**Background**

Small farms and spraying contractors treat plots that a tractor can't enter without crushing the crop, or that are too wet to drive on. Most still walk them with a knapsack sprayer, in the mist. They need an electric crop spraying quadcopter that one person can fill, fly from the field edge and wash out afterwards. We expect to sell 500 a year.

**Goals**

- Carry 8 litres (8 kg) of spray liquid and put it out in under 3 minutes.
- Treat a strip about 3.5 m wide from 2 to 3 m above the crop.
- Hover for at least 6 minutes with a full tank, and land with a fifth of the battery left.
- Give full thrust of at least 1.7 times the take-off weight, for gusts and turns.
- Refill and change the battery without tools. Drain without tools, and wash the tank by hand.

**Constraints**

- Take-off mass below 25 kg.
- Ready to fly, no wider than 3.4 m and no higher than 650 mm. With the outer spraying gear taken off, it must pass a trailer opening 2.0 m wide; tools are allowed for this.
- It runs on the packs that customers already own: 44.4 V, 10 Ah, 25 C, 190 × 130 × 70 mm, 2.5 kg, with a QS8 anti-spark plug.
- It works in air up to 45 °C, in its own chemical mist, and on dusty or wet ground.
- A landing with a full tank at 0.5 m/s sink on firm ground leaves nothing bent.
- A damaged motor unit is changed in the field without opening the body.
- Works cost below 2,500 US dollars without the battery. Processes and suppliers are open.

## Design

## What 8 litres and a fixed battery demand

The pack holds 444 Wh. A fifth stays in reserve, so 355 Wh must last 6 minutes, and hover may take at most 3.55 kW.

My dry budget is 12.5 kg with the battery. Aluminium plates and stout leg brackets push the sum of the pieces nearer 14.5 kg, so I size everything for 22.5 kg at take-off. Each rotor then lifts 55 N in hover. At full thrust it gives about 105 N, and I size the arms for 108 N. The legs are loaded by landing with a full tank.

## Rotor size

For a given thrust, power falls as diameter grows, and speed falls with its square.

| Four propellers | Hover power | Time to reserve | Result |
|---|---|---|---|
| 22 inch | 3.75 kW | 5.7 min | misses 6 min |
| 30 inch | 2.75 kW | 7.7 min | chosen |
| 34 inch | 2.43 kW | 8.8 min | 46 mm between tips; hovers at 29 to 37 turns/s, and so meets the frame's twist at 29 Hz when empty |

The 30 inch row comes from 4 × 2.1 N m × 2π × 47 turns/s ÷ 0.9 efficiency = 2.75 kW, or 62 A.

The motors stand 643 mm from the centre, 909 mm apart, which leaves 147 mm between 762 mm discs. The discs span 1.67 m, so the arms pass the trailer opening unfolded and need no hinges.

## Direct drive

The stator is a bought 8118, wound for 110 rpm/V, which gives 0.087 N m/A.

| | Torque | Current |
|---|---|---|
| Loaded hover | 2.1 N m | 24 A |
| Continuous rating | 2.6 N m | 30 A |
| Peak | 4.0 N m | 46 A |

Hover uses four fifths of the rating. Thrust follows torque, so the reserve is 4.0 / 2.1 = 1.9. A gearbox would add wear and weight for torque that the motor already has. Each 60 A speed controller covers the 46 A peak.

Two 6900 bearings carry the shaft. A clip under the lower one takes the thrust, which passes through a sleeve between the outer rings to a lip in the motor base.

## Arms that must not ring with the rotors

The rotors hover at 47 turns/s full and at 47 × √(14.5 / 22.5) = 38 empty. I keep 34 to 47 clear, in case the dry mass comes down. Bending strength is no issue for a 40 × 36 mm tube: 108 N × 440 mm / 2,160 mm³ = 22 MPa, where such carbon bears several hundred. The clamp bolts squeeze harder: 2 × 1,670 N / (2 × 2 mm × 6 mm) = 139 MPa round the wall. The tube's maker must confirm that its hoop plies bear this, or the clamps must grow wider. Otherwise stiffness decides.

With about 1 kg at its tip and a rigid root, a 170 GPa carbon tube bends at some 80 Hz. An ordinary 70 GPa tube would reach 51 Hz, and the give of the frame would then pull it into the hover band. I pay for the stiff tube. With the frame's give I estimate 51 Hz for the arms and 29 Hz for the frame's twist, one above the band and one below. Both want a tap test.

Three clamps hold each root between two square plates. The arm's moment becomes 108 N × 474 mm / 45 mm = 1,140 N along the plates, or 380 N a clamp if they share evenly. Two M3 bolts at about 1,670 N each give 500 N of friction at a coefficient of 0.15. A quarter less preload would leave 375 N, so the true sharing and the scatter in tightening are still to be worked out. No bolt crosses the spar's bore; a screw's tip pins each end through one wall.

Carbon plates would be about 40 % lighter at equal thickness. The cost aim decides for 1.5 mm aluminium, since the take-off limit still holds.

## Tank below, battery above

Set side by side, with the tank 200 mm off centre, the emptying tank would shift the trim by 8 × 9.81 × 0.2 = 16 N m. So the tank hangs under the centre and the battery lies over it beneath the canopy.

The body covers the tank's top, so the filler stands on a low spout at the rear. Once liquid reaches the spout's roof, the air in the crown is trapped. A shell of about 10 litres is therefore brim full at about 8 on level ground. The 84 mm filler bore admits a hand or a brush. Four hollow ribs in the floor damp sloshing, and a shallow sump leads to the outlet and a twist drain cock.

C-shaped brackets reach round the tank from frame to legs, so the frame's landing load doesn't pass through the tank. They are 4 mm 6061-T6, bent at 15 mm inside radius because this temper cracks in tight bends.

## A boom that is its own pipe

Nozzles under the motors would sit only 0.91 m apart across the flight. A boom puts the outer pair 2.96 m apart and the inner pair at 633 mm from the centre. A separate beam with hoses would add weight and places to snag, so 12 × 10 mm carbon pipes carry the liquid themselves.

Unstayed, such a pipe is too limp. At 100 GPa the outer nozzle's 0.66 N bends it 10 mm over 1,358 mm, a bounce of about 5 Hz, or under 4 Hz with the mass of pipe and liquid. Two carbon stays a side run from near the tip to the frame.

Stock compression tees join the pipes without cross holes. A diaphragm pump gives 3.2 l/min at 3 bar, which suits four 0.8 l/min tips.

## Mist, heat and leads

Two filter fans at the rear blow through the body and out through spars and pods. This cools the controllers, and the slight overpressure keeps mist out of the seams. Each motor's bell draws its own air through slots in the pod's floor. Phase leads run inside the spars. Their plug lies there with a service loop, so a pod draws off alone.

A fused branch feeds pump and fans from their own board; the flight electronics have another. The compass hangs under the tank's rear, away from the heavy leads.

## Making 500 a year

| Pieces | Material | Process and what it asks |
|---|---|---|
| Shells, fairings, pods, cowls, canopy rim | ASA | injection moulding; draft, even walls |
| Canopy | polycarbonate | vacuum forming; drafted skirt |
| Frame, motor and pump plates | aluminium 6061-T6 | laser cutting; flat parts |
| Spar clamps, boom hangers, pipe clamps | aluminium 6061-T6 | milling |
| Leg brackets | aluminium 6061-T6 | laser cutting, bending; flange holes drilled afterwards |
| Leg halves, stay eyes | PA6-GF30 | injection moulding; leg halves welded |
| Tank | HDPE | rotational moulding; rounded hollow form |
| Tank necks and lugs | HDPE | turning, spin welding |
| Motor base and bell; shaft | aluminium 6061-T6; stainless 303 | turning |
| Pump housing, lower cap | PP | injection moulding |

Upper and lower fairing are one piece, so a single tool makes 4,000 halves a year. That serves the cost aim. Rotational moulding makes the hollow tank without a core, in a cheap tool.

Spars, pipes, stays, propellers, stators, bearings, pump, tees and nozzles are bought, and so are the electronics but for the power and spray boards.

## Assembly and service

1. Fit the tank with brackets, pump plate, pump and inner boom, then the legs.
2. Clamp the arms between the frame plates, and bolt the frame through the lower shell to the brackets.
3. Fit electronics, battery tray and upper shell.
4. Plug in and clamp on each motor pod, then fit the outer boom and stays.
5. Fit battery, canopy and, last, the propellers.

A battery change takes one hand screw, two straps and one plug, or two once the arming plug is added. Keys reach the pod's clamp bolts through its floor drains.

## Check against the brief

| Target | Verdict |
|---|---|
| 8 litres | estimated brim full at 8.0; measure on the first tank |
| Emptied in under 3 min | met: 8 / 3.2 = 2.5 min |
| 3.5 m strip | to be tested |
| 6 min hover | 7.7 min calculated; to be tested |
| Thrust 1.7 × weight | 1.9 calculated; to be tested |
| Below 25 kg | 22.5 kg estimated; to be weighed |
| 3.4 m wide, 650 mm high | met: 3.05 m and 552 mm |
| 2.0 m trailer opening | met: 1.67 m |
| Customers' battery | met: padded tray for 190 × 130 mm, and a QS8 socket |
| Refill, battery change and drain without tools | met: filler cap, canopy screw, straps, plug and drain cock all work by hand |
| Tank washed by hand | missed with the hand alone: the filler admits a hand, but the tank's front lies over 400 mm from it, and the bore stops the forearm. A long bent brush comes with the craft; whether it cleans the front corners is to be tested before the tank's tool is made |
| Motor unit changed in the field | met: pod comes off with the body shut |
| 0.5 m/s landing | brackets estimated to yield near 1 m/s; to be tested |
| 45 °C, mist, dust and wet | missed at 45 °C until the arm roots are stiffer: full hover at 49 turns/s comes within 2 of the arms' 51 Hz. The rest is to be tested, the spray board's converters above all |
| 2,500 dollars | not costed: bought parts, own pieces and labour must be priced before tools are ordered; aluminium plates, the shared fairing and the simple tank tool serve it |

The model still lacks the washing brush, and the stiffer arm roots and the arming plug named below.

Weak spots:

- Dry mass is about 2 kg over my budget.
- Above hover speed the rotors pass through the arms' frequencies on the way to 67 turns/s; how hard the arms shake there, and whether they bear it, must be settled along with their stiffness. In air at 45 °C full hover itself rises to 47 × √(318 / 293) = 49, too near the arms' 51 Hz. Before release their roots must be made stiffer without lifting the frame's twist into the hover band; how much, and at what weight, has to be worked out with the tap test.
- The nozzle gaps are uneven, 1,266 mm in the middle and 845 mm outside, so coverage needs a field check.
- The battery plug is the only hard disconnect, so hands come near live rotors at every refill, battery change and fitting of propellers. Before release an anti-spark arming plug for 4 × 46 = 184 A must be added that breaks the rotors' supply and is drawn first, without reaching between the discs; its place has to be worked out.

design.py (build123d, millimetres) builds the pieces and their assembly, and ends with product, the parts list, where each made piece names the folder of its shop programs. Its other words: bodies: what moves as one, the first standing still; joins: how the copies of a body hold; joints: a tree, each at 0 in the pose drawn; holds_by: the pair that keeps a setting, or hand, or load; flexible: thin and springy; stops: copies that meet at the end of a range; cables: drawn only; order: each copy with the way it comes from, and how far; show: about six seconds of the product at work; carries: the load of its use; yearly: how many are made in a year; spec: the ratings, loads, sizes and flows of such a product; drives: what moves each axis; tools: tool points with their payload; balances: it walks, flies, swims or balances. Part 1 of 4:

FILE: design.py
"""Crop spraying quadcopter. The red arms are the front (-y); the boom lies along x."""

import functools
import math

from build123d import *


# Layout
MOTOR_R = 643                     # centre to motor axis
ARM_Z = 400                       # spar axes, and the seam of the body
ARMS = (225, 315, 45, 135)        # front right, front left, rear left, rear right
SENSE = (1, -1, 1, -1)            # 1 turns anticlockwise seen from above
PROP_ANGLES = (143, 20, 140, 40)
QUARTERS = (0, 90, 180, 270)
SIDES = (0, 180)
M3_CLEAR, M4_CLEAR = 3.4, 4.5
CLINCH = {3: (4.2, 6.3, 1.5), 4: (5.4, 7.9, 2), 5: (6.4, 8.7, 2)}   # self-clinching nuts: shank, body, height
STEP_D, STEP_HOLE, STEP_HEAD = 4.4, 4.7, (6.6, 2)       # M3 stepped screws: the shoulder takes the preload, so the plastic under the head takes none
EAR_T, EAR_W, EAR_STEP, EAR_HOLE, EAR_HEAD = 2, 12, 6, 6.3, (9, 2)    # plastic ears over clinched nuts take a wider shoulder, which spans the nut's hole
SLEEVE_PLAY = 0.1                                       # of the flanged sleeves in legs and stay eyes
PORT_D, PORT_CORE, PORT_PITCH, PORT_THREAD, PORT_DEPTH = 13.16, 11.8, 1.337, 8, 10   # G1/4
COVE, RIB_ROOT = 0.5, 0.25                                # radii in the mouldings' inside corners and at the roots of ribs and bosses, as shares of the wall
SHUT_OFF = 3.5                                            # the lean of a notch or window, where a mould's core shuts on its cavity

# Body
SHELL_WALL = 2
BODY_TOP, BODY_BOTTOM = 491, 338
DOME_R, DOME_AT = 125, (101, 387)
BOWL_R, BOWL_Z = 90, 405
BODY_R = DOME_AT[0] + math.sqrt(DOME_R**2 - (ARM_Z - DOME_AT[1]) ** 2)
FACET, FACET_DRAFT = 186, 2       # the four flats between the arms
BROW_Z, BROW_LEAN = 465, 33       # where each flat leans in toward the canopy
HATCH_R = 150
VAULT_R, VAULT_TOPS = 225, (363, 362)     # the arches over the tank
POCKET_X, POCKET_W = (112, 162), 152      # seats of the leg brackets
SHELL_RIB_Y, SHELL_RIB_Z = 45, 359
FAN_X, FAN, FAN_CUTOUT, FAN_GRILLE = 75, (50, 20), 46, (54, 2)    # two filter fans in the rear flat: width and depth, cut-out, grille; their air leaves through the spars and pods
SLEEVE_OUTSIDE, SLEEVE_HOLE = 12, 12.5    # metal sleeves take the frame's bolts through the shell
DRAIN_R, DRAIN_D, SPRUE_HOLE_D = 168, 4, 12
LAMP_D = 16

# Canopy
RIM_R, RIM_H, RIM_WALL = 166, 7, 2
GASKET_R, GASKET_T, GASKET_FREE = (158, 164), 2.1, 3      # soft closed-cell foam
RIM_Z = BODY_TOP + GASKET_T
CANOPY_TOP, CANOPY_T, CANOPY_SKIRT, GLUE_LINE = 552, 1.2, 6, 0.2
CANOPY_PLAY = 0.8                                         # filled with glue; it keeps the canopy's edge clear of the rim's cove
LATCH_ANGLE, LATCH_R, LATCH_D, LATCH_H, LATCH_SHANK = 225, 175, 14, 6, 10.6
LATCH_EAR_T, WAVE_T, LATCH_THREAD, LATCH_KEEP = 4, 0.5, 4, 2      # the screw's thread is captive behind a short one in the ear
HOOKS, HOOK_W, HOOK_GRIP = (-20, 20), 14, 3               # opposite the latch

# Arms: distance from the centre, half width, half height
FAIRING = [(208, 34, 26), (230, 34, 26), (255, 29, 23), (290, 25, 22), (400, 24, 22), (540, 23, 22), (596, 23, 22)]
FAIRING_WALL, FAIRING_PLAY = 1.3, 0.25
SADDLES = (216, 310, 380, 450, 520, 585)
PEG_R, PEG_HOLE = SADDLES[4], 2.5
# The rotors hover at 34 to 47 turns a second. In flight the arms bend at 51 Hz and more, the frame twists at 29 Hz and rocks on the tank at 9 Hz
SPAR_D, SPAR_WALL, SPAR_ENDS = 40, 2, (112, 675)          # high-modulus carbon
CLAMP_W, CLAMP_H, CLAMP_T, CLAMP_GAP, CLAMP_BOLT = 55, 22.5, 6, 0.5, 23.5
SPAR_PIN_HOLE, ROOT_PIN_R, PIN_CLAMP_T = 3.2, 133, 10     # a screw's tip pins each end of the spar through one wall, where it is hardly bent
ROOT_CLAMPS, TIP_CLAMPS = (122, 184, 200), (-28, 28)      # from the centre, from the motor; each root clamp passes about a third of 1130 N to a plate at full thrust

# Pods
POD_R, POD_WAIST_R, POD_FOOT_R, POD_ROUND = 60, 57.5, 50, 14
POD_BOTTOM, POD_RIM, POD_WALL = 360, 436, 1.6
POD_WELL_Y, WELL_D, WELL_ROUND = 31, 7.2, 0.25
POD_VENTS, POD_VENT = (-17, -8, 8, 17), (30, 4)           # the bell draws the motor's air through them
COWL_TOP, COWL_BORE, COWL_SCREW_R = 448, 94, 52.4
MOUNT_T = 3
MOUNT_Z = ARM_Z + CLAMP_H
MOTOR_Z = MOUNT_Z + MOUNT_T

# Motor, heights above its plate
FOOT_D, FOOT_H, LEDGE_D, MOTOR_BOLTS_D = 46, 3, 60, 35
STATOR_BORE, STATOR_D, STATOR_Z, STATOR_H, SLOTS = 56, 81, 7, 18, 36
CARRIER_BORE, TUBE_D, TUBE_TOP, TUBE_BORE = 51, 28, 26, 19
BASE_VENT_D, BASE_VENT_R = 7, 18.5
SHAFT_D, BEARING_D, BEARING_W, INNER_RING_D = 10, 22, 6, 13.8     # bearing 6900
SEAT_DEPTH = 24.5
BEARINGS_Z = (0, SEAT_DEPTH - BEARING_W)
CLIP_GROOVE, CLIP_T, SHIM_T = 8, 1, 0.3                   # DIN 6799 8; the shim, DIN 988, is chosen to leave 0.05 of end float
AIR_GAP, MAGNET_T, MAGNETS = 0.5, 2.5, 42
RING_BORE, BELL_D = 87, 91
BELL_UNDER, BELL_FLANGE, BELL_EDGE, BELL_CONE = 29.5, 32, 33, 35
HUB_D, HUB_TOP, HUB_BOLTS_D = 32, 41, 23
SHAFT_HEAD_D, SHAFT_HEAD_H, SHAFT_BORE, PILOT_H = 13, 2, 5, 6
BELL_SPOKES, BELL_VENT_D, BELL_VENT_R, BELL_BOSS_D = 6, 18, 29.5, 13.5
BELL_HOLE_D, BELL_HOLE_R, BELL_CHAMFER = 6, 37, 0.3
LEAD_X, LEAD_Z = 44, 2                                    # where the phase leads leave the windings

# Carbon propeller, 30 x 10.5 inch: radius, chord, thickness, blade angle, sweep of the mid chord
BLADE = [(10, 24, 5.2, 10, 0), (40, 38, 5.2, 20, 0), (80, 60, 5, 21, -3), (130, 74, 4.5, 17, -6), (190, 70, 4, 12.5, -5),
         (250, 59, 3.4, 9.5, -3), (310, 45, 2.8, 8, -2), (355, 32, 2.2, 7, -4), (381, 14, 1.6, 6.5, -9)]
BLADE_EDGE, BLADE_CAMBER = 0.9, 0.035
PROP_HUB_H, PROP_BORE, PROP_PLATE_T = 12, 10.1, 2

# Tank: half sizes in plan, and rows from under the floor to the crown as (share of the plan, height)
TANK_X, TANK_Y, TANK_FULLNESS, TANK_WALL = 172, 198, 4.5, 3
TANK_FLOOR, TANK_BELT, TANK_TOP, TANK_ARCH_R = 251, 266, 357, 205
TANK_ROWS = [(0.86, 244), (0.945, 251), (0.975, 254), (0.993, 259), (1, 266), (0.995, 278), (0.98, 296), (0.955, 314), (0.915, 331), (0.86, 344), (0.79, 352), (0.7, 356), (0.55, 357), (0.12, 357)]
TANK_CREASE = 0.05
SUMP_R, SUMP_FLAT, SUMP_Z = 90, 32, 241
BAFFLE_R, BAFFLE_W, BAFFLE_TOP = (112, 164), 26, 298       # hollow ribs in the floor, against sloshing
OUTLET_D, OUTLET_BORE, OUTLET_HOLE = 50, 32, 40           # M50 x 2, its bore, the hole in the tank
FILLER_D, FILLER_BORE, FILLER_HOLE = 100, 84, 92          # M100 x 2
NECK_PITCH, NECK_H, NECK_LEAD, NECK_PLAY = 2, 18, 1.5, 0.2
NECK_FLANGE, NECK_RELIEF = (2.5, 2.5), (1.5, 3)           # beyond or under the thread, and width
FILLER_Y, SPOUT_R, SPOUT_L, SPOUT_TOP = 258, 63, 100, 321     # liquid shuts the spout's roof and traps the air in the crown, so the tank is brim full with 8 litres
SIEVE_D, SIEVE_H, SIEVE_FLANGE, SIEVE_SEAT = 76, 60, (88, 2), (89, 2.5)   # the seat centres the flange and sinks it under the seal's face
LUG_X, LUG_Y, LUG_D, LUG_H, LUG_BORE = 145, 65, 22, 9, 8
INSERT_L, INSERT_HEAD = 8, (12, 1)                        # the bracket is clamped against the insert's head, not the plastic
LUG_HOLE = 6.6                                            # for M5, with play for the welded lugs' places
CAP_WALL, CAP_FLOOR, CAP_H, CAP_RELIEF = 3.5, 3, 14, (0.2, 4)
CAP_BOSS_D, CAP_VENT_D = 22, 6
SEAL_BORE, SEAL_T, SEAL_SQUEEZED = 35, 2.5, 2
FILLER_SEAL_BORE, FILLER_SEAL_T = 90, 3                   # foam, so that a hand shuts the wide cap

# Pump housing and lower cap: length, width and corner radius at the top
HOUSING, HOUSING_Z, HOUSING_LEAN = (346, 388, 88), (182, 247), 17
HOUSING_WALL, HOUSING_BEAD = 1.5, 3
VENTS, VENT_PITCH, VENT_W, VENT_Z = 13, 12, 5, (201, 221)
LOWER_CAP, LOWER_CAP_Z, LOWER_CAP_LEAN, LOWER_CAP_ROUND = (302, 344, 66), 137, 19, 12
DRAIN_SPOUT, DRAIN_SPOUT_D, DRAIN_SPOUT_L = (120, 30), 7, 35
COCK_D, COCK_NUT, COCK_PORT, COCK_OFFSET = 12, (18, 6), 4, 2.3    # the drain cock's M12 x 1 body, its nut and its port
HOUSING_POSTS, CAP_SCREWS = (113, 134), (99, 120)

# Legs, in their own plane: along the skid, up the lean, corner radius
TRACK, LEG_LEAN, LEG_BAR = 600, 21, 24
LEG_OUTLINE = [(285, -12, 42), (280, 125, 220), (60, 346, 40)]
LEG_WINDOW_TOP = 253
LEG_DEPTH = [(-20, 13), (245, 26), (350, 11)]             # of the outer half
LEG_INNER, LEG_ROUND, LEG_WALL = 11, 9.5, 2
LEG_SCREW, LEG_WELL = (70, 284), 15.6
LEG_HOLE, LEG_FLANGE = 10, (15, 2)                        # a flanged sleeve in each hole takes the screw's preload
LEG_RIBS, LEG_HEAD_RIBS = (60, 130, 200), (-30, 30)
SIDE_GATE, GATE_STAGGER = 60, 15                          # up the lean; from the inner half's gates to the outer half's
GATE_POCKET = (8, 1.2, 0.6)                               # along the seam, into the wall, deep
BRACKET_T, BRACKET_BEND = 4, 15                           # a wide inside radius, for the hard temper
BRACKET_TOP, BRACKET_FOOT = (115, 73), (133, 80)          # inner edge and half width
BRACKET_WAIST, BRACKET_GAP = (295, 345), (30, 368, 10)    # up the lean; half width, top and corner radius of the gap between its straps, in which the leads pass the tank
BRACKET_BOLT, CABLE_HOLE = (126, 62), (127, 25)

# Boom
BOOM_Z, PIPE_D, PIPE_WALL = 165, 12, 1
NOZZLES = (633, 1478)
TEE_D, TEE_CENTRE, TEE_HALF, TEE_DROP, TEE_BRANCH_D = 24, 13, 31, 24, 19
TEE_NUT = (22, 16, 3)                                     # across flats, length, floor
TEE_THREAD, TEE_PITCH, TEE_END, PIPE_STOP = 18, 1.5, 24, 8    # compression ends M18 x 1.5 for 12 mm tube
TEE_BORE, TEE_TAP = 9, 11
FERRULE_D, FERRULE_CONE = 14.3, 5
NOZZLE_DROP, VALVE_DROP, VALVE_D, VALVE_OUT = 102, 52, 32, 46
STAY_D, STAY_WALL, STAY_CLAMP_X = 8, 1, 1436
ANCHOR, ANCHOR_W, ANCHOR_T = (200, 116), 14, 3            # where the stays meet the body, beside the arms
NOTCH_PAD_T = 10
PIPE_CLAMP_W, PIPE_CLAMP_H, PIPE_CLAMP_T, PIPE_CLAMP_BOLT, PIPE_CLAMP_ROUND = 34, 9, 12, 11.5, 4
EYE_D, EYE_T, EYE_SOCKET = 12, 4, (13, 31)
EYE_HOLE, EYE_FLANGE = 7, (10, 0.8)                       # a flanged sleeve in each eye takes the screw's preload
HANGER_X, HANGER_W, HANGER_T, HANGER_BOLT = 120, 44, 8, 16

# Frame and what it carries
PLATE_T = 1.5
LOWER_PLATE_Z, UPPER_PLATE_Z = ARM_Z - CLAMP_H - PLATE_T, ARM_Z + CLAMP_H
DECK_Z = UPPER_PLATE_Z + PLATE_T
PLATE_HALF, PLATE_TIP, PLATE_TONGUE = 158, 207, 30
TONGUE_WINDOW_R, TONGUE_WINDOW = 158, (34, 32, 10)
DECK_SPACER, TALL_SPACER, SHORT_SPACER, SPACER_TAP = 85, 65, 50, 10     # the deck lifts the antenna over the battery
SHELL_POSTS = (132, 44)
DECK_POSTS, DECK_Y, DECK_T, DECK_HOLE = (42, 20), -102, SHELL_WALL, 10
ANTENNA = (42, 14)
COMPASS, COMPASS_Y, COMPASS_EARS = (26, 26, 10), 136, 20  # under the tank's rear, as far from the heavy leads as from the pump
ESC, ESC_X, ESC_EAR = (74, 36, 16), 76, (84, 24)
ESC_WINDOW_X, ESC_WINDOWS = 88, ((68, 40, 5), (24, 62, 5))
BOARD_WINDOW, MAIN_SLOT, CONTROLLER_BOLT, CONTROLLER_ARM = 90, 26, 54, (19, 9)
MIDDLE_WINDOW, CORNER_WINDOW = (146, 56, 8), [(38, 42, 8), (116, 42, 8), (58, 100, 10), (58, 132, 8), (38, 132, 8)]
POWER_BOARD, POWER_POSTS, POWER_LIFT, BOARD_T = 84, 36, 8, 1.6
SPRAY_BOARD, SPRAY_X, SPRAY_POSTS, SPRAY_LIFT, FAN_SOCKETS = (54, 92), 74, (22, 41), 6, (2, 10)
CONTROLLER, PAD_T = (50, 50, 15), 3
CONTROLLER_PAD, BATTERY_PAD, LIP_PAD, END_PAD = (46, 46, 4), (186, 124, 6), (186, 16, 3), (56, 16, 3)
BATTERY, STRAP_X, STRAP_W, STRAP_T = (190, 130, 70), 55, 20, 1.2
TRAY_T, TRAY_H, TRAY_HALF, TRAY_FOOT, TRAY_BOLT = 1.5, 24, 103, 121, (114, 57)
TRAY_BEND, TRAY_LEG_W, TRAY_LIP, TRAY_STOP_W = 1.5, 18, 20, 60
BATTERY_ROUND, RECEIVER_X, RECEIVER_H = 8, 24, 9
SOCKET_Y, SOCKET_PINS, SOCKET_EARS, SOCKET_CUPS, SOCKET_TOP = 112, 7, 27, 12, 28
BATTERY_PLUG, POWER_PLUG = ((16, 26, 13), 10), ((8, 16, 8), 7)        # length, width, height; nose
SIGNAL_PLUG, MODULE_PLUG = ((4, 8, 5), 4), ((8, 10, 5), 5)
MOTOR_PLUG_R, MOTOR_PLUG_D, MOTOR_PLUG_L, MOTOR_PLUG_NOSE = 540, 17, 16, (13, 8)     # in line, inside the spar
LOOP_R, LOOP_Y, LOOP_RISE, LEAD_PITCH = (400, 470), 11, 5.6, 3.7     # the phase leads' service loop lets the plug come out of the spar's tip
MODULE, MODULE_X, MODULE_EARS = (28, 56, 12), -107, 33
PHASE_Y, SIGNAL_Y, PLUG_GRIP = 13, 12, 0.015
MAIN_PADS, BRANCH_PADS, MODULE_PADS = [(SOCKET_PINS, 12), (-SOCKET_PINS, 12)], [(34, 20), (34, 23.5)], [(-39, 20), (-39, 23.5)]     # plus, minus
VOLTS, MAIN_HOLE, XT60_X, XT60_PITCH = 44.4, 5, 27.5, 7.2
FRAME_SPACER_D, FRAME_SPACER_WALL, GROMMET_D, RUBBER_GRIP = 8, 1.5, 8, 0.15
LAMP_SCREWS = (8, 144)
FLANGE_Z = LOWER_PLATE_Z - SHELL_WALL
PUMP_PLATE_Z = TANK_FLOOR - LUG_H - INSERT_HEAD[1] - BRACKET_T - PLATE_T
PUMP_Y, PUMP_Z, PUMP_FEET, PUMP_HEAD_X = -95, 205, (26, 32), -50
PUMP_FOOT_H, SUCTION_Z = 5, 198
SENSOR_Y, SENSOR = -40, (16, 20, 18)
HOSE_D, HOSE_BORE, HOSE_BEND, HOSE_GRIP = 8, 6, 25, 12


def sin(degrees):
    return math.sin(math.radians(degrees))


def cos(degrees):
    return math.cos(math.radians(degrees))


def tan(degrees):
    return math.tan(math.radians(degrees))


UP = (Align.CENTER, Align.CENTER, Align.MIN)
DOWN = (Align.CENTER, Align.CENTER, Align.MAX)


def four(x, y):
    return [(x, y), (-x, y), (-x, -y), (x, -y)]


def turned(points, angles):
    """The points, repeated about the z axis."""
    return [(x * cos(a) - y * sin(a), x * sin(a) + y * cos(a)) for a in angles for x, y in points]


def outline(corners, inset=0):
    """A polygon from corners (x, y) or (x, y, radius), moved inward by inset."""
    area = sum(a[0] * b[1] - a[1] * b[0] for a, b in zip(corners, [*corners[1:], corners[0]]))
    with BuildSketch() as shape:
        Polygon(*[c[:2] for c in corners][::1 if area > 0 else -1], align=None)
        for x, y, radius in (c for c in corners if len(c) > 2):
            fillet(shape.vertices().sort_by_distance((x, y, 0))[0], radius)
        if inset:
            offset(amount=-inset, kind=Kind.INTERSECTION)
    return shape.sketch


def round_body(corners, inset=0):
    """A solid of revolution about z from corners (r, z) or (r, z, radius), inset from all faces."""
    profile = outline([(c[0] or -2 * inset, *c[1:]) for c in corners], inset)
    with BuildPart() as body:
        with BuildSketch(Plane.XZ):
            add(profile)
            if inset:
                split(bisect_by=Plane.YZ)
        revolve(axis=Axis.Z)
    return body.part


def tapered(profile, z0, z1, draft):
    """The profile at z0, drawn up or down to z1 and narrowing by the draft."""
    with BuildPart() as body:
        extrude(profile, amount=abs(z1 - z0), dir=(0, 0, 1), taper=draft)
    return (body.part if z1 > z0 else body.part.mirror(Plane.XY)).translate((0, 0, z0))


def rounded(length, width, radius):
    with BuildSketch() as shape:
        RectangleRounded(length, width, radius)
    return shape.sketch


def post(d, z0, z1, draft=1):
    """A boss or well that is d across at z1, and widens toward z0."""
    return round_body([(0, z0), (d / 2 + abs(z1 - z0) * tan(draft), z0), (d / 2, z1), (0, z1)])


def coved(hollow, radius, above=-math.inf, below=math.inf):
    """The hollow of a moulding with its ridges between two heights rounded, since they leave the moulding's inside corners."""
    with BuildPart() as body:
        add(hollow)
        faces, ridges = [(face, face.edges()) for face in body.faces()], []
        for edge in body.edges():
            middle = edge @ 0.5
            normals = [face.normal_at(middle) for face, rim in faces if edge in rim]
            turn = normals[0] - normals[-1]
            if above < middle.Z < below and turn.length > sin(5) and not body.part.is_inside(middle + turn.normalized() * 0.1):
                ridges.append(edge)
        fillet(ridges, radius)
    return body.part


def between(rows, x):
    """The row at x, on a curve through the rows that never overshoots them."""
    k = max(i for i in range(len(rows) - 1) if rows[i][0] <= x or i == 0)
    rates = [[(v - u) / (b[0] - a[0]) for u, v in zip(a, b)] for a, b in zip(rows, rows[1:])]
    slopes = [rates[0], *([2 * p * q / (p + q) if p * q > 0 else 0 for p, q in zip(a, b)] for a, b in zip(rates, rates[1:])), rates[-1]]
    h = rows[k + 1][0] - rows[k][0]
    t = (x - rows[k][0]) / h
    return [(1 + 2 * t) * (1 - t) ** 2 * a + t * (1 - t) ** 2 * h * p + t * t * (3 - 2 * t) * b + t * t * (t - 1) * h * q
            for a, b, p, q in zip(rows[k], rows[k + 1], slopes[k], slopes[k + 1])]


def steps(start, end, count):
    return [start + (end - start) * k / (count - 1) for k in range(count)]


# ---------------------------------------------------------------- body

def flats(side, inset):
    """The prism that cuts the four flats on the upper (1) or lower (-1) shell."""
    def half(z):
        return FACET - side * (z - ARM_Z) * tan(FACET_DRAFT)
    edge = [(half(z), z) for z in ((ARM_Z - 20, BROW_Z) if side > 0 else (BODY_BOTTOM - 20, ARM_Z + 20))]
    if side > 0:
        edge.append((half(BROW_Z) - 50 * tan(BROW_LEAN), BROW_Z + 50))
    profile = outline(edge + [(-x, z) for x, z in edge[::-1]], inset)
    with BuildPart() as prism:
        for plane, mode in ((Plane.XZ, Mode.ADD), (Plane.YZ, Mode.INTERSECT)):
            with BuildSketch(plane):
                add(profile)
            extrude(amount=BODY_R + 20, both=True, mode=mode)
    return prism.part


@functools.cache
def upper_form(inset=0):
    """The upper shell as a full body, inset from its skin; an inset one reaches past the seam."""
    low, high = ARM_Z - bool(inset), BODY_TOP - inset
    with BuildPart() as form:
        with BuildSketch(Plane.XZ):
            with Locations(DOME_AT):
                Circle(DOME_R - inset)
            Rectangle(DOME_AT[0], BODY_TOP + 20, align=Align.MIN)
            with Locations((0, low)):
                Rectangle(BODY_R + 20, high - low, align=Align.MIN, mode=Mode.INTERSECT)
        revolve(axis=Axis.Z)
        add(flats(1, inset), mode=Mode.INTERSECT)
    return form.part


@functools.cache
def lower_form(inset=0):
    """The lower shell as a full body: a bowl, arched both ways over the tank, with a seat for each leg bracket."""
    low, high = BODY_BOTTOM + inset, ARM_Z + bool(inset)
    centre = BODY_R - math.sqrt(BOWL_R**2 - (BOWL_Z - ARM_Z) ** 2)
    grow = 2 * ((FLANGE_Z - BODY_BOTTOM) * tan(2) + inset)
    with BuildPart() as pocket:
        add(tapered(rounded(POCKET_X[1] - POCKET_X[0] + grow, POCKET_W + grow, 6 + inset), BODY_BOTTOM, FLANGE_Z + inset, 2))
        fillet(pocket.edges().group_by(Axis.Z)[-1], COVE * SHELL_WALL + inset)
    with BuildPart() as form:
        with BuildSketch(Plane.XZ):
            with Locations((centre, BOWL_Z)):
                Circle(BOWL_R - inset)
            Rectangle(centre, BODY_TOP, align=Align.MIN)
            with Locations((0, low)):
                Rectangle(BODY_R + 20, high - low, align=Align.MIN, mode=Mode.INTERSECT)
        revolve(axis=Axis.Z)
        add(flats(-1, inset), mode=Mode.INTERSECT)
        for plane, top in zip((Plane.XZ, Plane.YZ), VAULT_TOPS):
            with BuildSketch(plane):
                with Locations((0, top - VAULT_R)):
                    Circle(VAULT_R + inset)
            extrude(amount=BODY_R + 20, both=True, mode=Mode.SUBTRACT)
        with PolarLocations(sum(POCKET_X) / 2, 2):
            add(pocket.part, mode=Mode.SUBTRACT)
    return form.part


NOTCH_TOP = DECK_Z + ANCHOR_T + FAIRING_PLAY


def notch_half(z):
    """Half the width of the notch that a stay anchor passes; it widens toward the seam."""
    return ANCHOR_W / 2 + FAIRING_PLAY + (NOTCH_TOP - z) * tan(SHUT_OFF)


def fan_cutout(inset=0):
    """Half lies in each shell, and narrows from the seam."""
    half = FAN_CUTOUT / 2
    top = half * (1 - tan(SHUT_OFF))
    return outline([(half, 0), (top, half, 3), (-top, half, 3), (-half, 0), (-top, -half, 3), (top, -half, 3)], inset)


@functools.cache
def shell_ports(reach=10):
    """The openings on the seam: four arms, four stay anchors, and at the rear the status lamp and two fans."""
    _, half_w, half_h = FAIRING[0]
    with BuildPart() as ports:
        for angle in ARMS:
            way = Vector(cos(angle), sin(angle), 0)
            with BuildSketch(Plane(way * PLATE_TIP + (0, 0, ARM_Z), x_dir=(-way.Y, way.X, 0), z_dir=way)):
                Ellipse(half_w + FAIRING_PLAY, half_h + FAIRING_PLAY)
            extrude(amount=BODY_R - PLATE_TIP + reach)
        with BuildSketch(Plane((0, FACET - 10, ARM_Z), x_dir=(-1, 0, 0), z_dir=(0, 1, 0))):
            Circle(LAMP_D / 2 + FAIRING_PLAY)
        extrude(amount=10 + reach)
        with BuildSketch(Plane((0, FACET - 10, ARM_Z), x_dir=(-1, 0, 0), z_dir=(0, 1, 0))):
            with GridLocations(2 * FAN_X, 0, 2, 1):
                add(fan_cutout())
        extrude(amount=10 + reach)
        side = [(notch_half(z), z) for z in (ARM_Z, NOTCH_TOP)]
        for x, y in four(FACET, ANCHOR[1]):
            with BuildSketch(Plane.YZ.offset(x)):
                add(outline([(y + u, z) for u, z in side] + [(y - u, z) for u, z in side[::-1]]))
            extrude(amount=reach, both=True)
    return ports.part


LATCH_AT = turned([(LATCH_R, 0)], [LATCH_ANGLE])[0]


def hatch_opening():
    """With four lugs that sit on the frame's spacers."""
    with BuildSketch() as hatch:
        Circle(HATCH_R)
        for x, y in four(*SHELL_POSTS):
            angle = math.degrees(math.atan2(y, x))
            with Locations((x + 12 * cos(angle), y + 12 * sin(angle))):
                SlotCenterToCenter(24, 16, rotation=angle, mode=Mode.SUBTRACT)
    return hatch.sketch


def make_upper_shell():
    with BuildPart() as hollow:
        add(coved(upper_form(SHELL_WALL), COVE * SHELL_WALL, above=ARM_Z))
        # Boss for the latch screw's insert
        with Locations(LATCH_AT):
            add(post(8.5, BODY_TOP - 2, BODY_TOP - 11.5), mode=Mode.SUBTRACT)
    with BuildPart() as shell:
        add(upper_form())
        with Locations(LATCH_AT):
            add(post(9, BODY_TOP - 12, BODY_TOP, 2))
        add(coved(hollow.part, RIB_ROOT * SHELL_WALL, above=ARM_Z), mode=Mode.SUBTRACT)
        add(shell_ports(), mode=Mode.SUBTRACT)
        with BuildSketch(Plane.XY.offset(BODY_TOP + 1)):
            add(hatch_opening())
            with Locations(*four(*SHELL_POSTS)):
                Circle(STEP_HOLE / 2)
        extrude(amount=-SHELL_WALL - 2, mode=Mode.SUBTRACT)
        with Locations((*LATCH_AT, BODY_TOP)):
            Cylinder(2.5, 10, align=DOWN, mode=Mode.SUBTRACT)
    return shell.part


CABLE_HOLES = [CABLE_HOLE, (CABLE_HOLE[0], -CABLE_HOLE[1]), (-CABLE_HOLE[0], CABLE_HOLE[1])]


def bracket_holes(bolt_d=M4_CLEAR):
    """Places and sizes of what passes down through frame, shell and leg bracket: four bolts, two leads on the left and one on the right."""
    return [(four(*BRACKET_BOLT), bolt_d), (CABLE_HOLES, GROMMET_D)]


def shell_rib(stepped):
    """A rib behind a flat; its tip rises past the seam and, stepped back, locates the upper shell."""
    inner, tip = FACET - SHELL_WALL, ARM_Z + 5
    back = [(inner - 0.2, ARM_Z), (inner - 0.9, tip)] if stepped else [(inner + 1, tip)]
    with BuildPart() as rib:
        with BuildSketch(Plane.XZ):
            add(outline([(inner - 12, SHELL_RIB_Z), (inner - 0.5, SHELL_RIB_Z), (inner + 1, ARM_Z), *back, (inner - 4, tip)]))
        extrude(amount=2, both=True)
        with BuildSketch(Plane.YZ):
            add(outline([(-0.95, SHELL_RIB_Z), (0.95, SHELL_RIB_Z), (0.5, tip), (-0.5, tip)]))
        extrude(amount=FACET, mode=Mode.INTERSECT)
    return rib.part


def lower_moulding():
    ribs = [Rot(0, 0, a) * Pos(0, y, 0) for a in QUARTERS for y in (SHELL_RIB_Y, -SHELL_RIB_Y)]
    root, rib = shell_rib(stepped=False), shell_rib(stepped=True)
    with BuildPart() as hollow:
        add(coved(lower_form(SHELL_WALL), COVE * SHELL_WALL, below=ARM_Z))
        with Locations(*ribs):
            add(root, mode=Mode.SUBTRACT)
    with BuildPart() as shell:
        add(lower_form())
        add(coved(hollow.part, RIB_ROOT * SHELL_WALL, below=ARM_Z), mode=Mode.SUBTRACT)
        add(shell_ports(), mode=Mode.SUBTRACT)
        with Locations(*ribs):
            add(rib)
        with BuildSketch(Plane.XY.offset(BODY_BOTTOM - 1)):
            for places, d in bracket_holes(SLEEVE_HOLE):
                with Locations(*places):
                    Circle(d / 2)
            # Drains in the four corners
            with Locations(*turned([(DRAIN_R, 0)], ARMS)):
                Circle(DRAIN_D / 2)
        extrude(amount=ARM_Z - BODY_BOTTOM - 10, mode=Mode.SUBTRACT)
    return shell.part


def make_lower_shell():
    with BuildPart() as shell:
        add(lower_moulding())
        Cylinder(SPRUE_HOLE_D / 2, ARM_Z, align=UP, mode=Mode.SUBTRACT)   # takes the sprue away, and gets a blanking plug
    return shell.part


def make_shell_sleeve():
    with BuildPart() as sleeve:
        with BuildSketch():
            Circle(SLEEVE_OUTSIDE / 2)
            Circle(M4_CLEAR / 2, mode=Mode.SUBTRACT)
        extrude(amount=SHELL_WALL)
    return sleeve.part


CANOPY_Z = RIM_Z + RIM_WALL
CANOPY_R, CANOPY_EDGE = RIM_R - RIM_WALL - CANOPY_PLAY, CANOPY_Z + GLUE_LINE


def canopy_form(inset=0, below=0):
    """The dome on a short drafted skirt, inset from its skin and carried on below its edge."""
    knee_r, knee_z = CANOPY_R - CANOPY_SKIRT * tan(6), CANOPY_Z + CANOPY_SKIRT
    rise = CANOPY_TOP - knee_z
    sphere = (knee_r**2 + rise**2) / (2 * rise)
    low = CANOPY_EDGE - below
    edge = CANOPY_R + below * tan(6) - inset / cos(6)
    with BuildPart() as form:
        with BuildSketch(Plane.XZ) as profile:
            Polygon((0, low), (edge, low), (edge - (CANOPY_TOP + 1 - low) * tan(6), CANOPY_TOP + 1), (0, CANOPY_TOP + 1), align=None)
            with Locations((0, CANOPY_TOP - sphere)):
                Circle(sphere - inset, mode=Mode.INTERSECT)
            fillet(profile.vertices().sort_by_distance((knee_r, knee_z, 0))[0], 5 - inset)
        revolve(axis=Axis.Z)
    return form.part


def make_canopy():
    with BuildPart() as canopy:
        add(canopy_form())
        add(canopy_form(CANOPY_T, 1), mode=Mode.SUBTRACT)
    return canopy.part


HOOK_ROOT = math.sqrt(HATCH_R**2 - (HOOKS[1] + HOOK_W / 2) ** 2) - 0.5
HOOK_TIP = math.sqrt(HATCH_R**2 - HOOKS[1] ** 2) + HOOK_GRIP
HOOK_Z = BODY_TOP - SHELL_WALL - 0.1


def hook_windows():
    """They narrow toward the hooks."""
    deep = CANOPY_Z - HOOK_Z + 0.9
    room = 1 + 2 * deep * tan(SHUT_OFF)
    with BuildPart() as windows:
        with BuildSketch(Plane.XY.offset(CANOPY_Z)):
            with Locations(*[((HOOK_ROOT + HOOK_TIP) / 2, y) for y in HOOKS]):
                Rectangle(HOOK_TIP - HOOK_ROOT + room, HOOK_W + room)
        extrude(amount=-deep, taper=SHUT_OFF)
    return windows.part


def rim_moulding():
    """Built with the latch ear toward -x and the two hooks toward +x."""
    top, root = RIM_Z + RIM_H, RIB_ROOT * RIM_WALL
    hook = outline([(HOOK_ROOT - 3.4, CANOPY_Z), (HOOK_ROOT - 3.4, RIM_Z), (HOOK_ROOT - 2.4, RIM_Z, root), (HOOK_ROOT - 2.2, HOOK_Z - 2), (HOOK_TIP, HOOK_Z - 2), (HOOK_TIP, HOOK_Z - 0.8),
                    (HOOK_TIP - 1.5, HOOK_Z), (HOOK_ROOT, HOOK_Z, root), (HOOK_ROOT - 0.1, CANOPY_Z)])
    with BuildPart() as rim:
        add(round_body([(HATCH_R + 2, RIM_Z), (RIM_R, RIM_Z), (RIM_R - 0.3, top), (RIM_R - RIM_WALL + 0.1, top), (RIM_R - RIM_WALL, CANOPY_Z, COVE * RIM_WALL), (HATCH_R + 2, CANOPY_Z)]))
        with BuildSketch(Plane.XY.offset(RIM_Z)):
            with Locations((-(LATCH_R + RIM_R) / 2, 0)):
                SlotCenterToCenter(LATCH_R - RIM_R, LATCH_D + 1)
            Circle(RIM_R - 1, mode=Mode.SUBTRACT)
        extrude(amount=LATCH_EAR_T, taper=1)
        with BuildSketch(Plane.XY.offset(RIM_Z)):
            with Locations((HOOK_ROOT - 5, 0)):
                RectangleRounded(14, 2 * HOOKS[1] + HOOK_W + 10, 3, align=(Align.MIN, Align.CENTER))
        extrude(amount=RIM_WALL)
        with Locations((-LATCH_R, 0)):
            add(round_body([(0, BODY_TOP), (4.4, BODY_TOP), (4.5, RIM_Z, root), (5.5, RIM_Z), (5.5, CANOPY_Z), (0, CANOPY_Z)]))
            add(post(M4_CLEAR, BODY_TOP, RIM_Z + LATCH_EAR_T - LATCH_KEEP), mode=Mode.SUBTRACT)   # room for the screw's thread when it is undone
        # Hooks under the edge of the hatch, each below a window
        add(hook_windows(), mode=Mode.SUBTRACT)
        for y in HOOKS:
            with BuildSketch(Plane.XZ.offset(y)):
                add(hook)
            extrude(amount=HOOK_W / 2, both=True)
    return rim.part


def make_canopy_rim():
    with BuildPart() as rim:
        add(rim_moulding())
        with Locations((-LATCH_R, 0, RIM_Z)):
            Cylinder(2, LATCH_EAR_T, align=UP, mode=Mode.SUBTRACT)   # M4
    return rim.part


# ---------------------------------------------------------------- arms and pods

@functools.cache
def fairing_form(inset=0):
    """One half of an arm as a full body, over the spar's axis; an inset one reaches past the seam and both ends."""
    past = 0.5 * bool(inset)
    with BuildPart() as form:
        for x in steps(FAIRING[0][0] - past, FAIRING[-1][0] + past, 28):
            _, half_w, half_h = between(FAIRING, x)
            with BuildSketch(Plane.YZ.offset(x)):
                with BuildLine():
                    arc = EllipticalCenterArc((0, -past), half_w - inset, half_h - inset + past, start_angle=0, arc_size=180)
                    Line(arc @ 1, arc @ 0)
                make_face()
        loft()
    return form.part


def make_fairing():
    """Upper and lower half are the same piece. Its saddles are bonded on the spar with an elastic glue, and a peg locates it."""
    with BuildPart() as hollow:
        add(fairing_form(FAIRING_WALL))
        with Locations(*[(x, 0, 0) for x in SADDLES]):
            add(tapered(rounded(FAIRING_WALL, 80, 0.3), FAIRING[0][2] + 1, -1, 0.6), mode=Mode.SUBTRACT)
    with BuildPart() as fairing:
        add(fairing_form())
        add([coved(bay, RIB_ROOT * FAIRING_WALL, above=0) for bay in hollow.solids()], mode=Mode.SUBTRACT)
        with BuildSketch(Plane.YZ):
            Circle(SPAR_D / 2 + GLUE_LINE / 2)
        extrude(amount=MOTOR_R, mode=Mode.SUBTRACT)
        with Locations((PEG_R, 0)):
            add(post(PEG_HOLE - 0.3, FAIRING[-1][2] - FAIRING_WALL / 2, SPAR_D / 2 - SPAR_WALL))
    return fairing.part


TIP_BOLTS, TIP_PIN = [(x, y) for x in TIP_CLAMPS for y in (CLAMP_BOLT, -CLAMP_BOLT)], (TIP_CLAMPS[0], 0)
POD_WELLS = [(0, POD_WELL_Y), (0, -POD_WELL_Y)]
COWL_SCREWS = turned([(COWL_SCREW_R, 0)], ARMS)


@functools.cache
def pod_form(inset=0):
    """The cup about the motor's axis as a full body, with two screw wells from below."""
    past, waist = 4 * inset, (POD_BOTTOM + POD_RIM) / 2
    rim = POD_R + past * (POD_R - POD_WAIST_R) / (POD_RIM - waist)
    with BuildPart() as form:
        add(round_body([(0, POD_BOTTOM), (POD_FOOT_R, POD_BOTTOM, POD_ROUND), (POD_WAIST_R, waist, 250), (rim, POD_RIM + past), (0, POD_RIM + past)], inset))
        with Locations(*POD_WELLS):
            add(post(WELL_D + 2 * inset, POD_BOTTOM - 1, MOUNT_Z - POD_WALL + inset, 1.5), mode=Mode.SUBTRACT)
    return form.part


def pod_port(start=POD_R + 5):
    """The opening that takes the end of the fairing."""
    _, half_w, half_h = FAIRING[-1]
    with BuildPart() as port:
        with BuildSketch(Plane.YZ.offset(-start)):
            with Locations((0, ARM_Z)):
                Ellipse(half_w + FAIRING_PLAY, half_h + FAIRING_PLAY)
        extrude(amount=start - POD_FOOT_R + 6)
    return port.part


def make_pod():
    with BuildPart() as pod:
        add(pod_form())
        fillet(pod.edges().filter_by_position(Axis.Z, MOUNT_Z - 2 * POD_WALL, MOUNT_Z).filter_by(Plane.XY), WELL_ROUND)   # round the screws' seats
        add(coved(pod_form(POD_WALL), COVE * POD_WALL, below=POD_RIM), mode=Mode.SUBTRACT)
        add(pod_port(), mode=Mode.SUBTRACT)
        # Drains, through which a key reaches the clamp bolts
        with Locations(*[(x, y, POD_BOTTOM) for x, y in (*TIP_BOLTS, TIP_PIN)]):
            Cylinder(WELL_D / 2, 2 * POD_WALL, align=UP, mode=Mode.SUBTRACT)
        with BuildSketch(Plane.XY.offset(POD_BOTTOM)):
            with Locations(*[(0, y) for y in POD_VENTS]):
                SlotOverall(*POD_VENT)
        extrude(amount=2 * POD_WALL, mode=Mode.SUBTRACT)
        with Locations(*[(x, y, MOUNT_Z) for x, y in POD_WELLS]):
            Cylinder(STEP_HOLE / 2, 2 * POD_WALL, align=DOWN, mode=Mode.SUBTRACT)
    return pod.part


@functools.cache
def cowl_form(inset=0):
    """The lid of the pod as a full body, without its screw wells."""
    low = POD_RIM - 4 * inset
    with BuildPart() as form:
        add(round_body([(0, low), (POD_R + (POD_RIM - low) * tan(6), low), (POD_R - (COWL_TOP - POD_RIM) * tan(6), COWL_TOP, 8), (0, COWL_TOP)], inset))
    return form.part


def cowl_well(inset=0):
    return post(WELL_D + 1.5 * inset, COWL_TOP + 1, MOTOR_Z + POD_WALL - inset, 0.6)


def make_pod_cowl():
    r = POD_R - POD_WALL - 0.35
    with BuildPart() as spigot:   # four arcs that centre it in the pod
        add(round_body([(r - 1.1, POD_RIM - 3), (r - 0.1, POD_RIM - 3), (r, POD_RIM), (POD_R - 1, POD_RIM), (POD_R - 1.4, POD_RIM + 4.5), (r - 1.3, POD_RIM + 9)]))
        with PolarLocations(r, 4, start_angle=45):
            add(tapered(rounded(20, 24, 1), POD_RIM - 4, COWL_TOP, 3), mode=Mode.SUBTRACT)
    with BuildPart() as posts:
        with Locations(*COWL_SCREWS):
            add(post(WELL_D + 1.5 * POD_WALL, COWL_TOP + 1, MOTOR_Z, 0.6))
        add(round_body([(0, MOTOR_Z), (POD_R, MOTOR_Z), (POD_R - 2, COWL_TOP - 0.8, 7), (0, COWL_TOP - 0.8)]), mode=Mode.INTERSECT)
    with BuildPart() as cowl:
        add(cowl_form())
        add(cowl_form(POD_WALL), mode=Mode.SUBTRACT)
        add(spigot.part)
        add(posts.part)
        with Locations((0, 0, POD_RIM)):
            Cylinder(COWL_BORE / 2, COWL_TOP - POD_RIM, align=UP, mode=Mode.SUBTRACT)
        with Locations(*COWL_SCREWS):
            add(cowl_well(), mode=Mode.SUBTRACT)
        with Locations(*[(x, y, MOTOR_Z) for x, y in COWL_SCREWS]):
            Cylinder(STEP_HOLE / 2, 2 * POD_WALL, align=UP, mode=Mode.SUBTRACT)
    return cowl.part


# ---------------------------------------------------------------- propellers

BLADE_STATIONS = steps(BLADE[0][0], BLADE[-1][0], 24)
PROP_HOLES = turned([(HUB_BOLTS_D / 2, 0)], ARMS)


def blade_curves(r, sense):
    """Points (y, z) on the back and on the face of the blade at radius r, from the leading edge to the trailing edge."""
    _, chord, thick, angle, sweep = between(BLADE, r)
    camber = BLADE_CAMBER * min(1, r / BLADE[2][0])
    back, face = [], []
    for s in (0, 0.04, 0.12, 0.25, 0.4, 0.6, 0.8, 1):
        y = sense * (sweep + (0.5 - s) * chord * cos(angle))
        z = PROP_HUB_H / 2 + (0.5 - s) * chord * sin(angle) + 4 * camber * chord * s * (1 - s)
        t = BLADE_EDGE + (thick - BLADE_EDGE) * 2.6 * math.sqrt(s) * (1 - s)
        back.append((y, z + t / 2))
        face.append((y, z - t / 2))
    return back, face


def blade(sense):
    with BuildPart() as body:
        for r in BLADE_STATIONS:
            back, face = blade_curves(r, sense)
            with BuildSketch(Plane.YZ.offset(r)):
                with BuildLine():
                    Spline(*back)
                    Line(back[-1], face[-1])
                    Spline(*face[::-1])
                    Line(face[0], back[0])
                make_face()
        loft()
    return body.part


def propeller(sense):
    one = blade(sense)
    with BuildPart() as prop:
        Cylinder(HUB_D / 2, PROP_HUB_H, align=UP)
        with PolarLocations(0, 2):
            add(one)
        with Locations(*PROP_HOLES):
            Cylinder(M3_CLEAR / 2, PROP_HUB_H, align=UP, mode=Mode.SUBTRACT)
        Cylinder(PROP_BORE / 2, PROP_HUB_H, align=UP, mode=Mode.SUBTRACT)
    return prop.part


def make_propeller_ccw():
    return propeller(1)


def make_propeller_cw():
    return propeller(-1)


# ---------------------------------------------------------------- tank, pump housing and lower cap

def tank_point(angle, share, z):
    """A point of the tank's skin. Its crown is two crossing arches, which leave a valley under each arm."""
    c, s = cos(angle), sin(angle)
    rise = max(z - TANK_BELT, 0) / (TANK_TOP - TANK_BELT)
    reach = share * (1 - TANK_CREASE * rise * sin(2 * angle) ** 12) / (abs(c) ** TANK_FULLNESS + abs(s) ** TANK_FULLNESS) ** (1 / TANK_FULLNESS)
    x, y = TANK_X * c * reach, TANK_Y * s * reach
    aside = abs(x * y) / (x**8 + y**8) ** (1 / 8)
    return Vector(x, y, z - rise * aside**2 / (2 * TANK_ARCH_R))


@functools.cache
def tank_body(inset=0):
    runs = [0]
    for (a, za), (b, zb) in zip(TANK_ROWS, TANK_ROWS[1:]):
        runs.append(runs[-1] + math.hypot((b - a) * TANK_Y, zb - za))
    rows = [(run, *row) for run, row in zip(runs, TANK_ROWS)]
    rings = []
    for run in steps(0, runs[-1], 38):
        here, before, after = (between(rows, run + d)[1:] for d in (0, -1, 1))
        ring = []
        for a in range(0, 360, 6):
            outward = (tank_point(a + 1, *here) - tank_point(a - 1, *here)).cross(tank_point(a, *after) - tank_point(a, *before))
            ring.append(tank_point(a, *here) - outward.normalized() * inset)
        rings.append(ring)
    for ring, z in ((rings[0], TANK_ROWS[0][1] + inset), (rings[-1], TANK_TOP - inset)):
        ring[:] = [Vector(p.X, p.Y, z) for p in ring]
    with BuildPart() as body:
        add(Solid.make_loft([Wire([Edge.make_spline(ring, periodic=True, parameters=list(range(len(ring) + 1)))]) for ring in rings]))
        split(bisect_by=Plane.XY.offset(TANK_FLOOR + inset))
    return body.part


FILLER_TOP, OUTLET_END = SPOUT_TOP + NECK_H, SUMP_Z - NECK_H


def baffle_form(inset=0):
    """The hollow of a baffle along x, with round ends and a flared foot."""
    half, reach = BAFFLE_W / 2, (BAFFLE_R[1] - BAFFLE_R[0]) / 2
    side = [(half + 12, TANK_FLOOR - 6), (half + 12, TANK_FLOOR - 4), (half, TANK_FLOOR + 1, 7), (half - (BAFFLE_TOP - TANK_FLOOR) * tan(5), BAFFLE_TOP, 6)]
    section = outline(side + [(-c[0], *c[1:]) for c in side[::-1]], -inset)
    with BuildPart() as end:
        with BuildSketch(Plane.YZ):
            add(section)
            split(bisect_by=Plane.YZ)
        revolve(axis=Axis.Z, revolution_arc=180)
    with BuildPart() as baffle:
        with BuildSketch(Plane.YZ):
            add(section)
        extrude(amount=reach, both=True)
        with Locations(Pos(-reach, 0), Pos(reach, 0) * Rot(0, 0, 180)):
            add(end.part)
    return baffle.part


@functools.cache
def tank_form(inset=0):
    """The tank as a full body, with its sump, four baffles and, at the rear, its filler spout."""
    with BuildPart() as spout:
        add(tapered(rounded(2 * (SPOUT_R - inset), 2 * (SPOUT_R - inset) + SPOUT_L, SPOUT_R - inset - 1), TANK_BELT - 7 + inset, SPOUT_TOP - inset, 2))
        fillet(spout.edges().group_by(Axis.Z)[0] + spout.edges().group_by(Axis.Z)[-1], 7 - inset)
    with BuildPart() as form:
        add(tank_body(inset))
        with Locations((0, FILLER_Y - SPOUT_L / 2)):
            add(spout.part)
        edge = 2 * SUMP_R - SUMP_FLAT
        add(round_body([(0, SUMP_Z), (SUMP_FLAT, SUMP_Z), (edge, 2 * TANK_FLOOR - SUMP_Z), (edge, TANK_FLOOR + 30), (0, TANK_FLOOR + 30)], inset))
        with PolarLocations(sum(BAFFLE_R) / 2, 4, start_angle=45):
            add(baffle_form(inset), mode=Mode.SUBTRACT)
    return form.part


def make_tank():
    with BuildPart() as tank:
        add(tank_form())
        add(tank_form(TANK_WALL), mode=Mode.SUBTRACT)
        for place, d in (((0, FILLER_Y, SPOUT_TOP), FILLER_HOLE), ((0, 0, SUMP_Z), OUTLET_HOLE)):
            with Locations(place):
                Cylinder(d / 2, 4 * TANK_WALL, mode=Mode.SUBTRACT)
    return tank.part


def tub(size, top, bottom, lean, inset=0, past=0):
    """A body that narrows downward from a rounded rectangle, inset from its sides and carried past its top."""
    grow = past * tan(lean) - inset / cos(lean)
    return tapered(rounded(size[0] + 2 * grow, size[1] + 2 * grow, size[2] + grow), top + past, bottom, lean)


def housing_form(inset=0):
    return tub(HOUSING, HOUSING_Z[1], HOUSING_Z[0] + inset, HOUSING_LEAN, inset, bool(inset))


BRACKET_NOTCH, BRACKET_NOTCH_Z = 2 * (LUG_Y + 20), PUMP_PLATE_Z
SPACER_END = PUMP_PLATE_Z - SHORT_SPACER


def housing_notch():
    """Room for the leg brackets and the leads at both sides."""
    with BuildPart() as notch:
        with BuildSketch(Plane.YZ):
            add(outline([(-BRACKET_NOTCH / 2, BRACKET_NOTCH_Z), (BRACKET_NOTCH / 2, BRACKET_NOTCH_Z), (BRACKET_NOTCH / 2 + 3, HOUSING_Z[1] + 1), (-BRACKET_NOTCH / 2 - 3, HOUSING_Z[1] + 1)]))
        extrude(amount=HOUSING[1], both=True)
    return notch.part


HOUSING_CORNERS = [Pos(x, y) * Rot(0, 0, 45 + a) for (x, y), a in zip(four(*HOUSING_POSTS), QUARTERS)]

def housing_opening():
    """The open floor leaves a ledge for the cap and four tongues for the screws."""
    inset = (HOUSING_Z[1] - HOUSING_Z[0]) * tan(HOUSING_LEAN) + 10
    with BuildSketch() as opening:
        RectangleRounded(HOUSING[0] - 2 * inset, HOUSING[1] - 2 * inset, HOUSING[2] - inset)
        with Locations(*[corner * Pos(10, 0) for corner in HOUSING_CORNERS]):
            SlotCenterToCenter(60, 20, mode=Mode.SUBTRACT)
    return opening.sketch


def make_pump_housing():
    low, high = HOUSING_Z
    with BuildPart() as ribs:
        with BuildSketch(Plane.XZ):
            add(outline([(7, low + 1), (50, low + 1), (50, low + 30), (36, low + 30), (7, low + 4)]))
        extrude(amount=2, both=True)
        with BuildSketch(Plane.YZ):
            add(outline([(-0.8, low), (0.8, low), (0.5, low + 30), (-0.5, low + 30)]))
        extrude(amount=70, mode=Mode.INTERSECT)
    with BuildPart() as gussets:
        with Locations(*HOUSING_CORNERS):
            add(ribs.part)
        add(housing_form(HOUSING_WALL / 2), mode=Mode.INTERSECT)
    with BuildPart() as housing:
        add(housing_form())
        add(tub([v + k * HOUSING_BEAD for v, k in zip(HOUSING, (2, 2, 1))], high, high - 2, 2))
        add(housing_form(HOUSING_WALL), mode=Mode.SUBTRACT)
        add(housing_notch(), mode=Mode.SUBTRACT)
        add(gussets.part)
        with BuildSketch(Plane.XY.offset(low)):
            add(housing_opening())
        extrude(amount=HOUSING_WALL, mode=Mode.SUBTRACT)
        with Locations(*four(*HOUSING_POSTS)):
            add(post(8, low + 1, SPACER_END))
            Cylinder(STEP_HOLE / 2, high, align=UP, mode=Mode.SUBTRACT)
        with Locations(*four(*CAP_SCREWS)):
            add(post(6.2, low + 1, low + 9))
        with Locations(*[(x, y, low) for x, y in four(*CAP_SCREWS)]):
            Cylinder(1.15, 9, align=UP, mode=Mode.SUBTRACT)
        # Vents, front and rear
        with BuildSketch(Plane.XZ):
            with Locations((0, sum(VENT_Z) / 2)):
                with GridLocations(VENT_PITCH, 0, VENTS, 1):
                    SlotOverall(VENT_Z[1] - VENT_Z[0], VENT_W, rotation=90)
        extrude(amount=HOUSING[1], both=True, mode=Mode.SUBTRACT)
    return housing.part


@functools.cache
def cap_form(inset=0):
    """The lower cap as a full body, with four screw wells from below."""
    with BuildPart() as form:
        add(tub(LOWER_CAP, HOUSING_Z[0], LOWER_CAP_Z + inset, LOWER_CAP_LEAN, inset, bool(inset)))
        fillet(form.edges().group_by(Axis.Z)[0], LOWER_CAP_ROUND - inset)
        with Locations(*four(*CAP_SCREWS)):
            add(post(WELL_D + 2 * inset, LOWER_CAP_Z - 1, HOUSING_Z[0] - HOUSING_WALL + inset, 2), mode=Mode.SUBTRACT)
    return form.part


def boom_notch():
    half = PIPE_D / 2 + 1
    with BuildPart() as notch:
        with BuildSketch(Plane.YZ):
            add(outline([(-half, BOOM_Z - half, half - 1), (half, BOOM_Z - half, half - 1), (half + 1.5, HOUSING_Z[0] + 1), (-half - 1.5, HOUSING_Z[0] + 1)]))
        extrude(amount=HOUSING[1], both=True)
    return notch.part


def make_lower_cap():
    with BuildPart() as cap:
        add(cap_form())
        add(cap_form(HOUSING_WALL), mode=Mode.SUBTRACT)
        add(boom_notch(), mode=Mode.SUBTRACT)
        with Locations(*[(x, y, HOUSING_Z[0]) for x, y in four(*CAP_SCREWS)]):
            Cylinder(M3_CLEAR / 2, 2 * HOUSING_WALL, align=DOWN, mode=Mode.SUBTRACT)
        # Drains
        with Locations(*[(x, y, LOWER_CAP_Z) for x, y in four(*[v / 2 for v in CAP_SCREWS])]):
            Cylinder(DRAIN_D / 2, HOUSING_WALL, align=UP, mode=Mode.SUBTRACT)
        with Locations((*DRAIN_SPOUT, LOWER_CAP_Z)):
            Cylinder(DRAIN_SPOUT_D / 2 + 1.5, HOUSING_WALL, align=UP, mode=Mode.SUBTRACT)
    return cap.part


# ---------------------------------------------------------------- legs

LEG_CORNERS = LEG_OUTLINE + [(-x, y, r) for x, y, r in LEG_OUTLINE[::-1]]
LEG_SCREWS = [LEG_SCREW, (-LEG_SCREW[0], LEG_SCREW[1])]


def leg_window():
    with BuildSketch() as window:
        add(outline(LEG_CORNERS, LEG_BAR))
        split(bisect_by=Plane.XZ.offset(-LEG_WINDOW_TOP))
        fillet(window.vertices().group_by(Axis.Y)[-1], 16)
    return window.sketch


@functools.cache
def leg_form(side, inset=0):
    """The outer (1) or inner (-1) half of a leg as a full body, on the seam at z = 0."""
    past, reach, draft = bool(inset), max(d for _, d in LEG_DEPTH) + 4, 1.5
    depths = LEG_DEPTH if side > 0 else [(v, LEG_INNER) for v, _ in LEG_DEPTH[::2]]
    crown = [(v, d, 200) if 0 < k < len(depths) - 1 else (v, d) for k, (v, d) in enumerate(depths)]
    with BuildSketch() as window:
        add(leg_window())
        offset(amount=inset + reach * tan(draft), kind=Kind.INTERSECTION)
    with BuildPart() as form:
        add(tapered(outline(LEG_CORNERS, inset - past * tan(draft)), -past, reach, draft))
        add(tapered(window.sketch, reach, -2, draft), mode=Mode.SUBTRACT)
        with BuildSketch(Plane.YZ):
            add(outline([(depths[0][0], -10), *crown, (depths[-1][0], -10)], inset))
        extrude(amount=TRACK, both=True, mode=Mode.INTERSECT)
        fillet([e for e in form.edges() if e.bounding_box().min.Z > LEG_INNER / 2], LEG_ROUND - inset)
        if side > 0:
            with Locations(*LEG_SCREWS):
                add(post(LEG_WELL + 2 * inset, reach, LEG_WALL - inset, 1), mode=Mode.SUBTRACT)
    return form.part if side > 0 else form.part.mirror(Plane.XY)


def leg_gates(side):
    """A half is gated on its seam, where the window's edge is nearest to these points."""
    shift = GATE_STAGGER if side > 0 else 0
    return [(shift, LEG_WINDOW_TOP), (-shift, 0), (-TRACK / 2, SIDE_GATE + shift), (TRACK / 2, SIDE_GATE + shift)]


def gate_pockets(side):
    """Recesses in the seam that take the stubs of the other half's gates; the rest of the wall is welded behind them."""
    (long, wide, deep), edges, places = GATE_POCKET, leg_window().edges(), []
    for gate in leg_gates(-side):
        edge = edges.sort_by_distance((*gate, 0))[0]
        spot = edge.distance_to_with_closest_points((*gate, 0))[1]
        places.append(Location(Plane(spot, x_dir=edge.tangent_at(spot))))
    pocket = tapered(rounded(long, 2 * wide, 0.5), 0, side * deep, SHUT_OFF)
    with BuildPart() as pockets:
        with Locations(*places):
            add(pocket)
    return pockets.part


def leg_half(side):
    deep = side * (max(d for _, d in LEG_DEPTH) + 1)
    with BuildPart() as ribs:
        with Locations(*[(0, v) for v in LEG_RIBS], (0, LEG_SCREW[1] + 25)):
            add(tapered(rounded(TRACK, 1.5, 0.5), deep, 0, 0.5))
        with Locations(*[(u, LEG_SCREW[1] / 2) for u in LEG_HEAD_RIBS]):
            add(tapered(rounded(1.5, TRACK, 0.5), deep, 0, 0.5))
        add(leg_form(side, LEG_WALL / 2), mode=Mode.INTERSECT)
    with BuildPart() as half:
        add(leg_form(side))
        add(leg_form(side, LEG_WALL), mode=Mode.SUBTRACT)
        add(ribs.part)
        with Locations(*LEG_SCREWS):
            add(post(LEG_HOLE + 2 * LEG_WALL, 1 if side > 0 else 1 - LEG_INNER, 0))
            Cylinder(LEG_HOLE / 2, 3 * LEG_INNER, mode=Mode.SUBTRACT)
        add(gate_pockets(side), mode=Mode.SUBTRACT)
    return half.part


def make_leg_outer():
    return leg_half(1)


def make_leg_inner():
    return leg_half(-1)


def flanged_sleeve(bore, hole, length, flange, lead):
    """As long as the plastic round it, which its flange holds but doesn't squeeze. The flange lies on z = 0."""
    r, (across, high) = (hole - SLEEVE_PLAY) / 2, flange
    return round_body([(bore / 2, -length), (r - lead, -length), (r, lead - length), (r, 0), (across / 2, 0), (across / 2, high), (bore / 2, high)])


LEG_SLEEVE = (5.3, LEG_HOLE, LEG_INNER + LEG_WALL, LEG_FLANGE, 0.3)


def make_leg_sleeve():
    return flanged_sleeve(*LEG_SLEEVE)


# ---------------------------------------------------------------- frame

ROOT_BOLTS = [(r, y) for r in ROOT_CLAMPS for y in (CLAMP_BOLT, -CLAMP_BOLT)]
ROOT_PINS = turned([(ROOT_PIN_R, 0)], ARMS)
ESC_SCREWS = [ESC_EAR, (ESC_EAR[0], -ESC_EAR[1])]
POWER_SCREWS = four(POWER_POSTS, POWER_POSTS)
SPRAY_SCREWS = [(SPRAY_X + x, y) for x, y in four(*SPRAY_POSTS)]
DECK_SCREWS = [(x, DECK_Y + y) for x, y in four(*DECK_POSTS)]
SOCKET_SCREWS = [(SOCKET_EARS, SOCKET_Y), (-SOCKET_EARS, SOCKET_Y)]
LAMP_FOOT = [LAMP_SCREWS, (-LAMP_SCREWS[0], LAMP_SCREWS[1])]
CONTROLLER_SCREWS = four(CONTROLLER_BOLT, CONTROLLER_BOLT)
MODULE_SCREWS = [(MODULE_X, MODULE_EARS), (MODULE_X, -MODULE_EARS)]
UPPER_NUTS = four(*SHELL_POSTS) + CONTROLLER_SCREWS + DECK_SCREWS + four(*TRAY_BOLT) + SOCKET_SCREWS + LAMP_FOOT + MODULE_SCREWS + ROOT_PINS
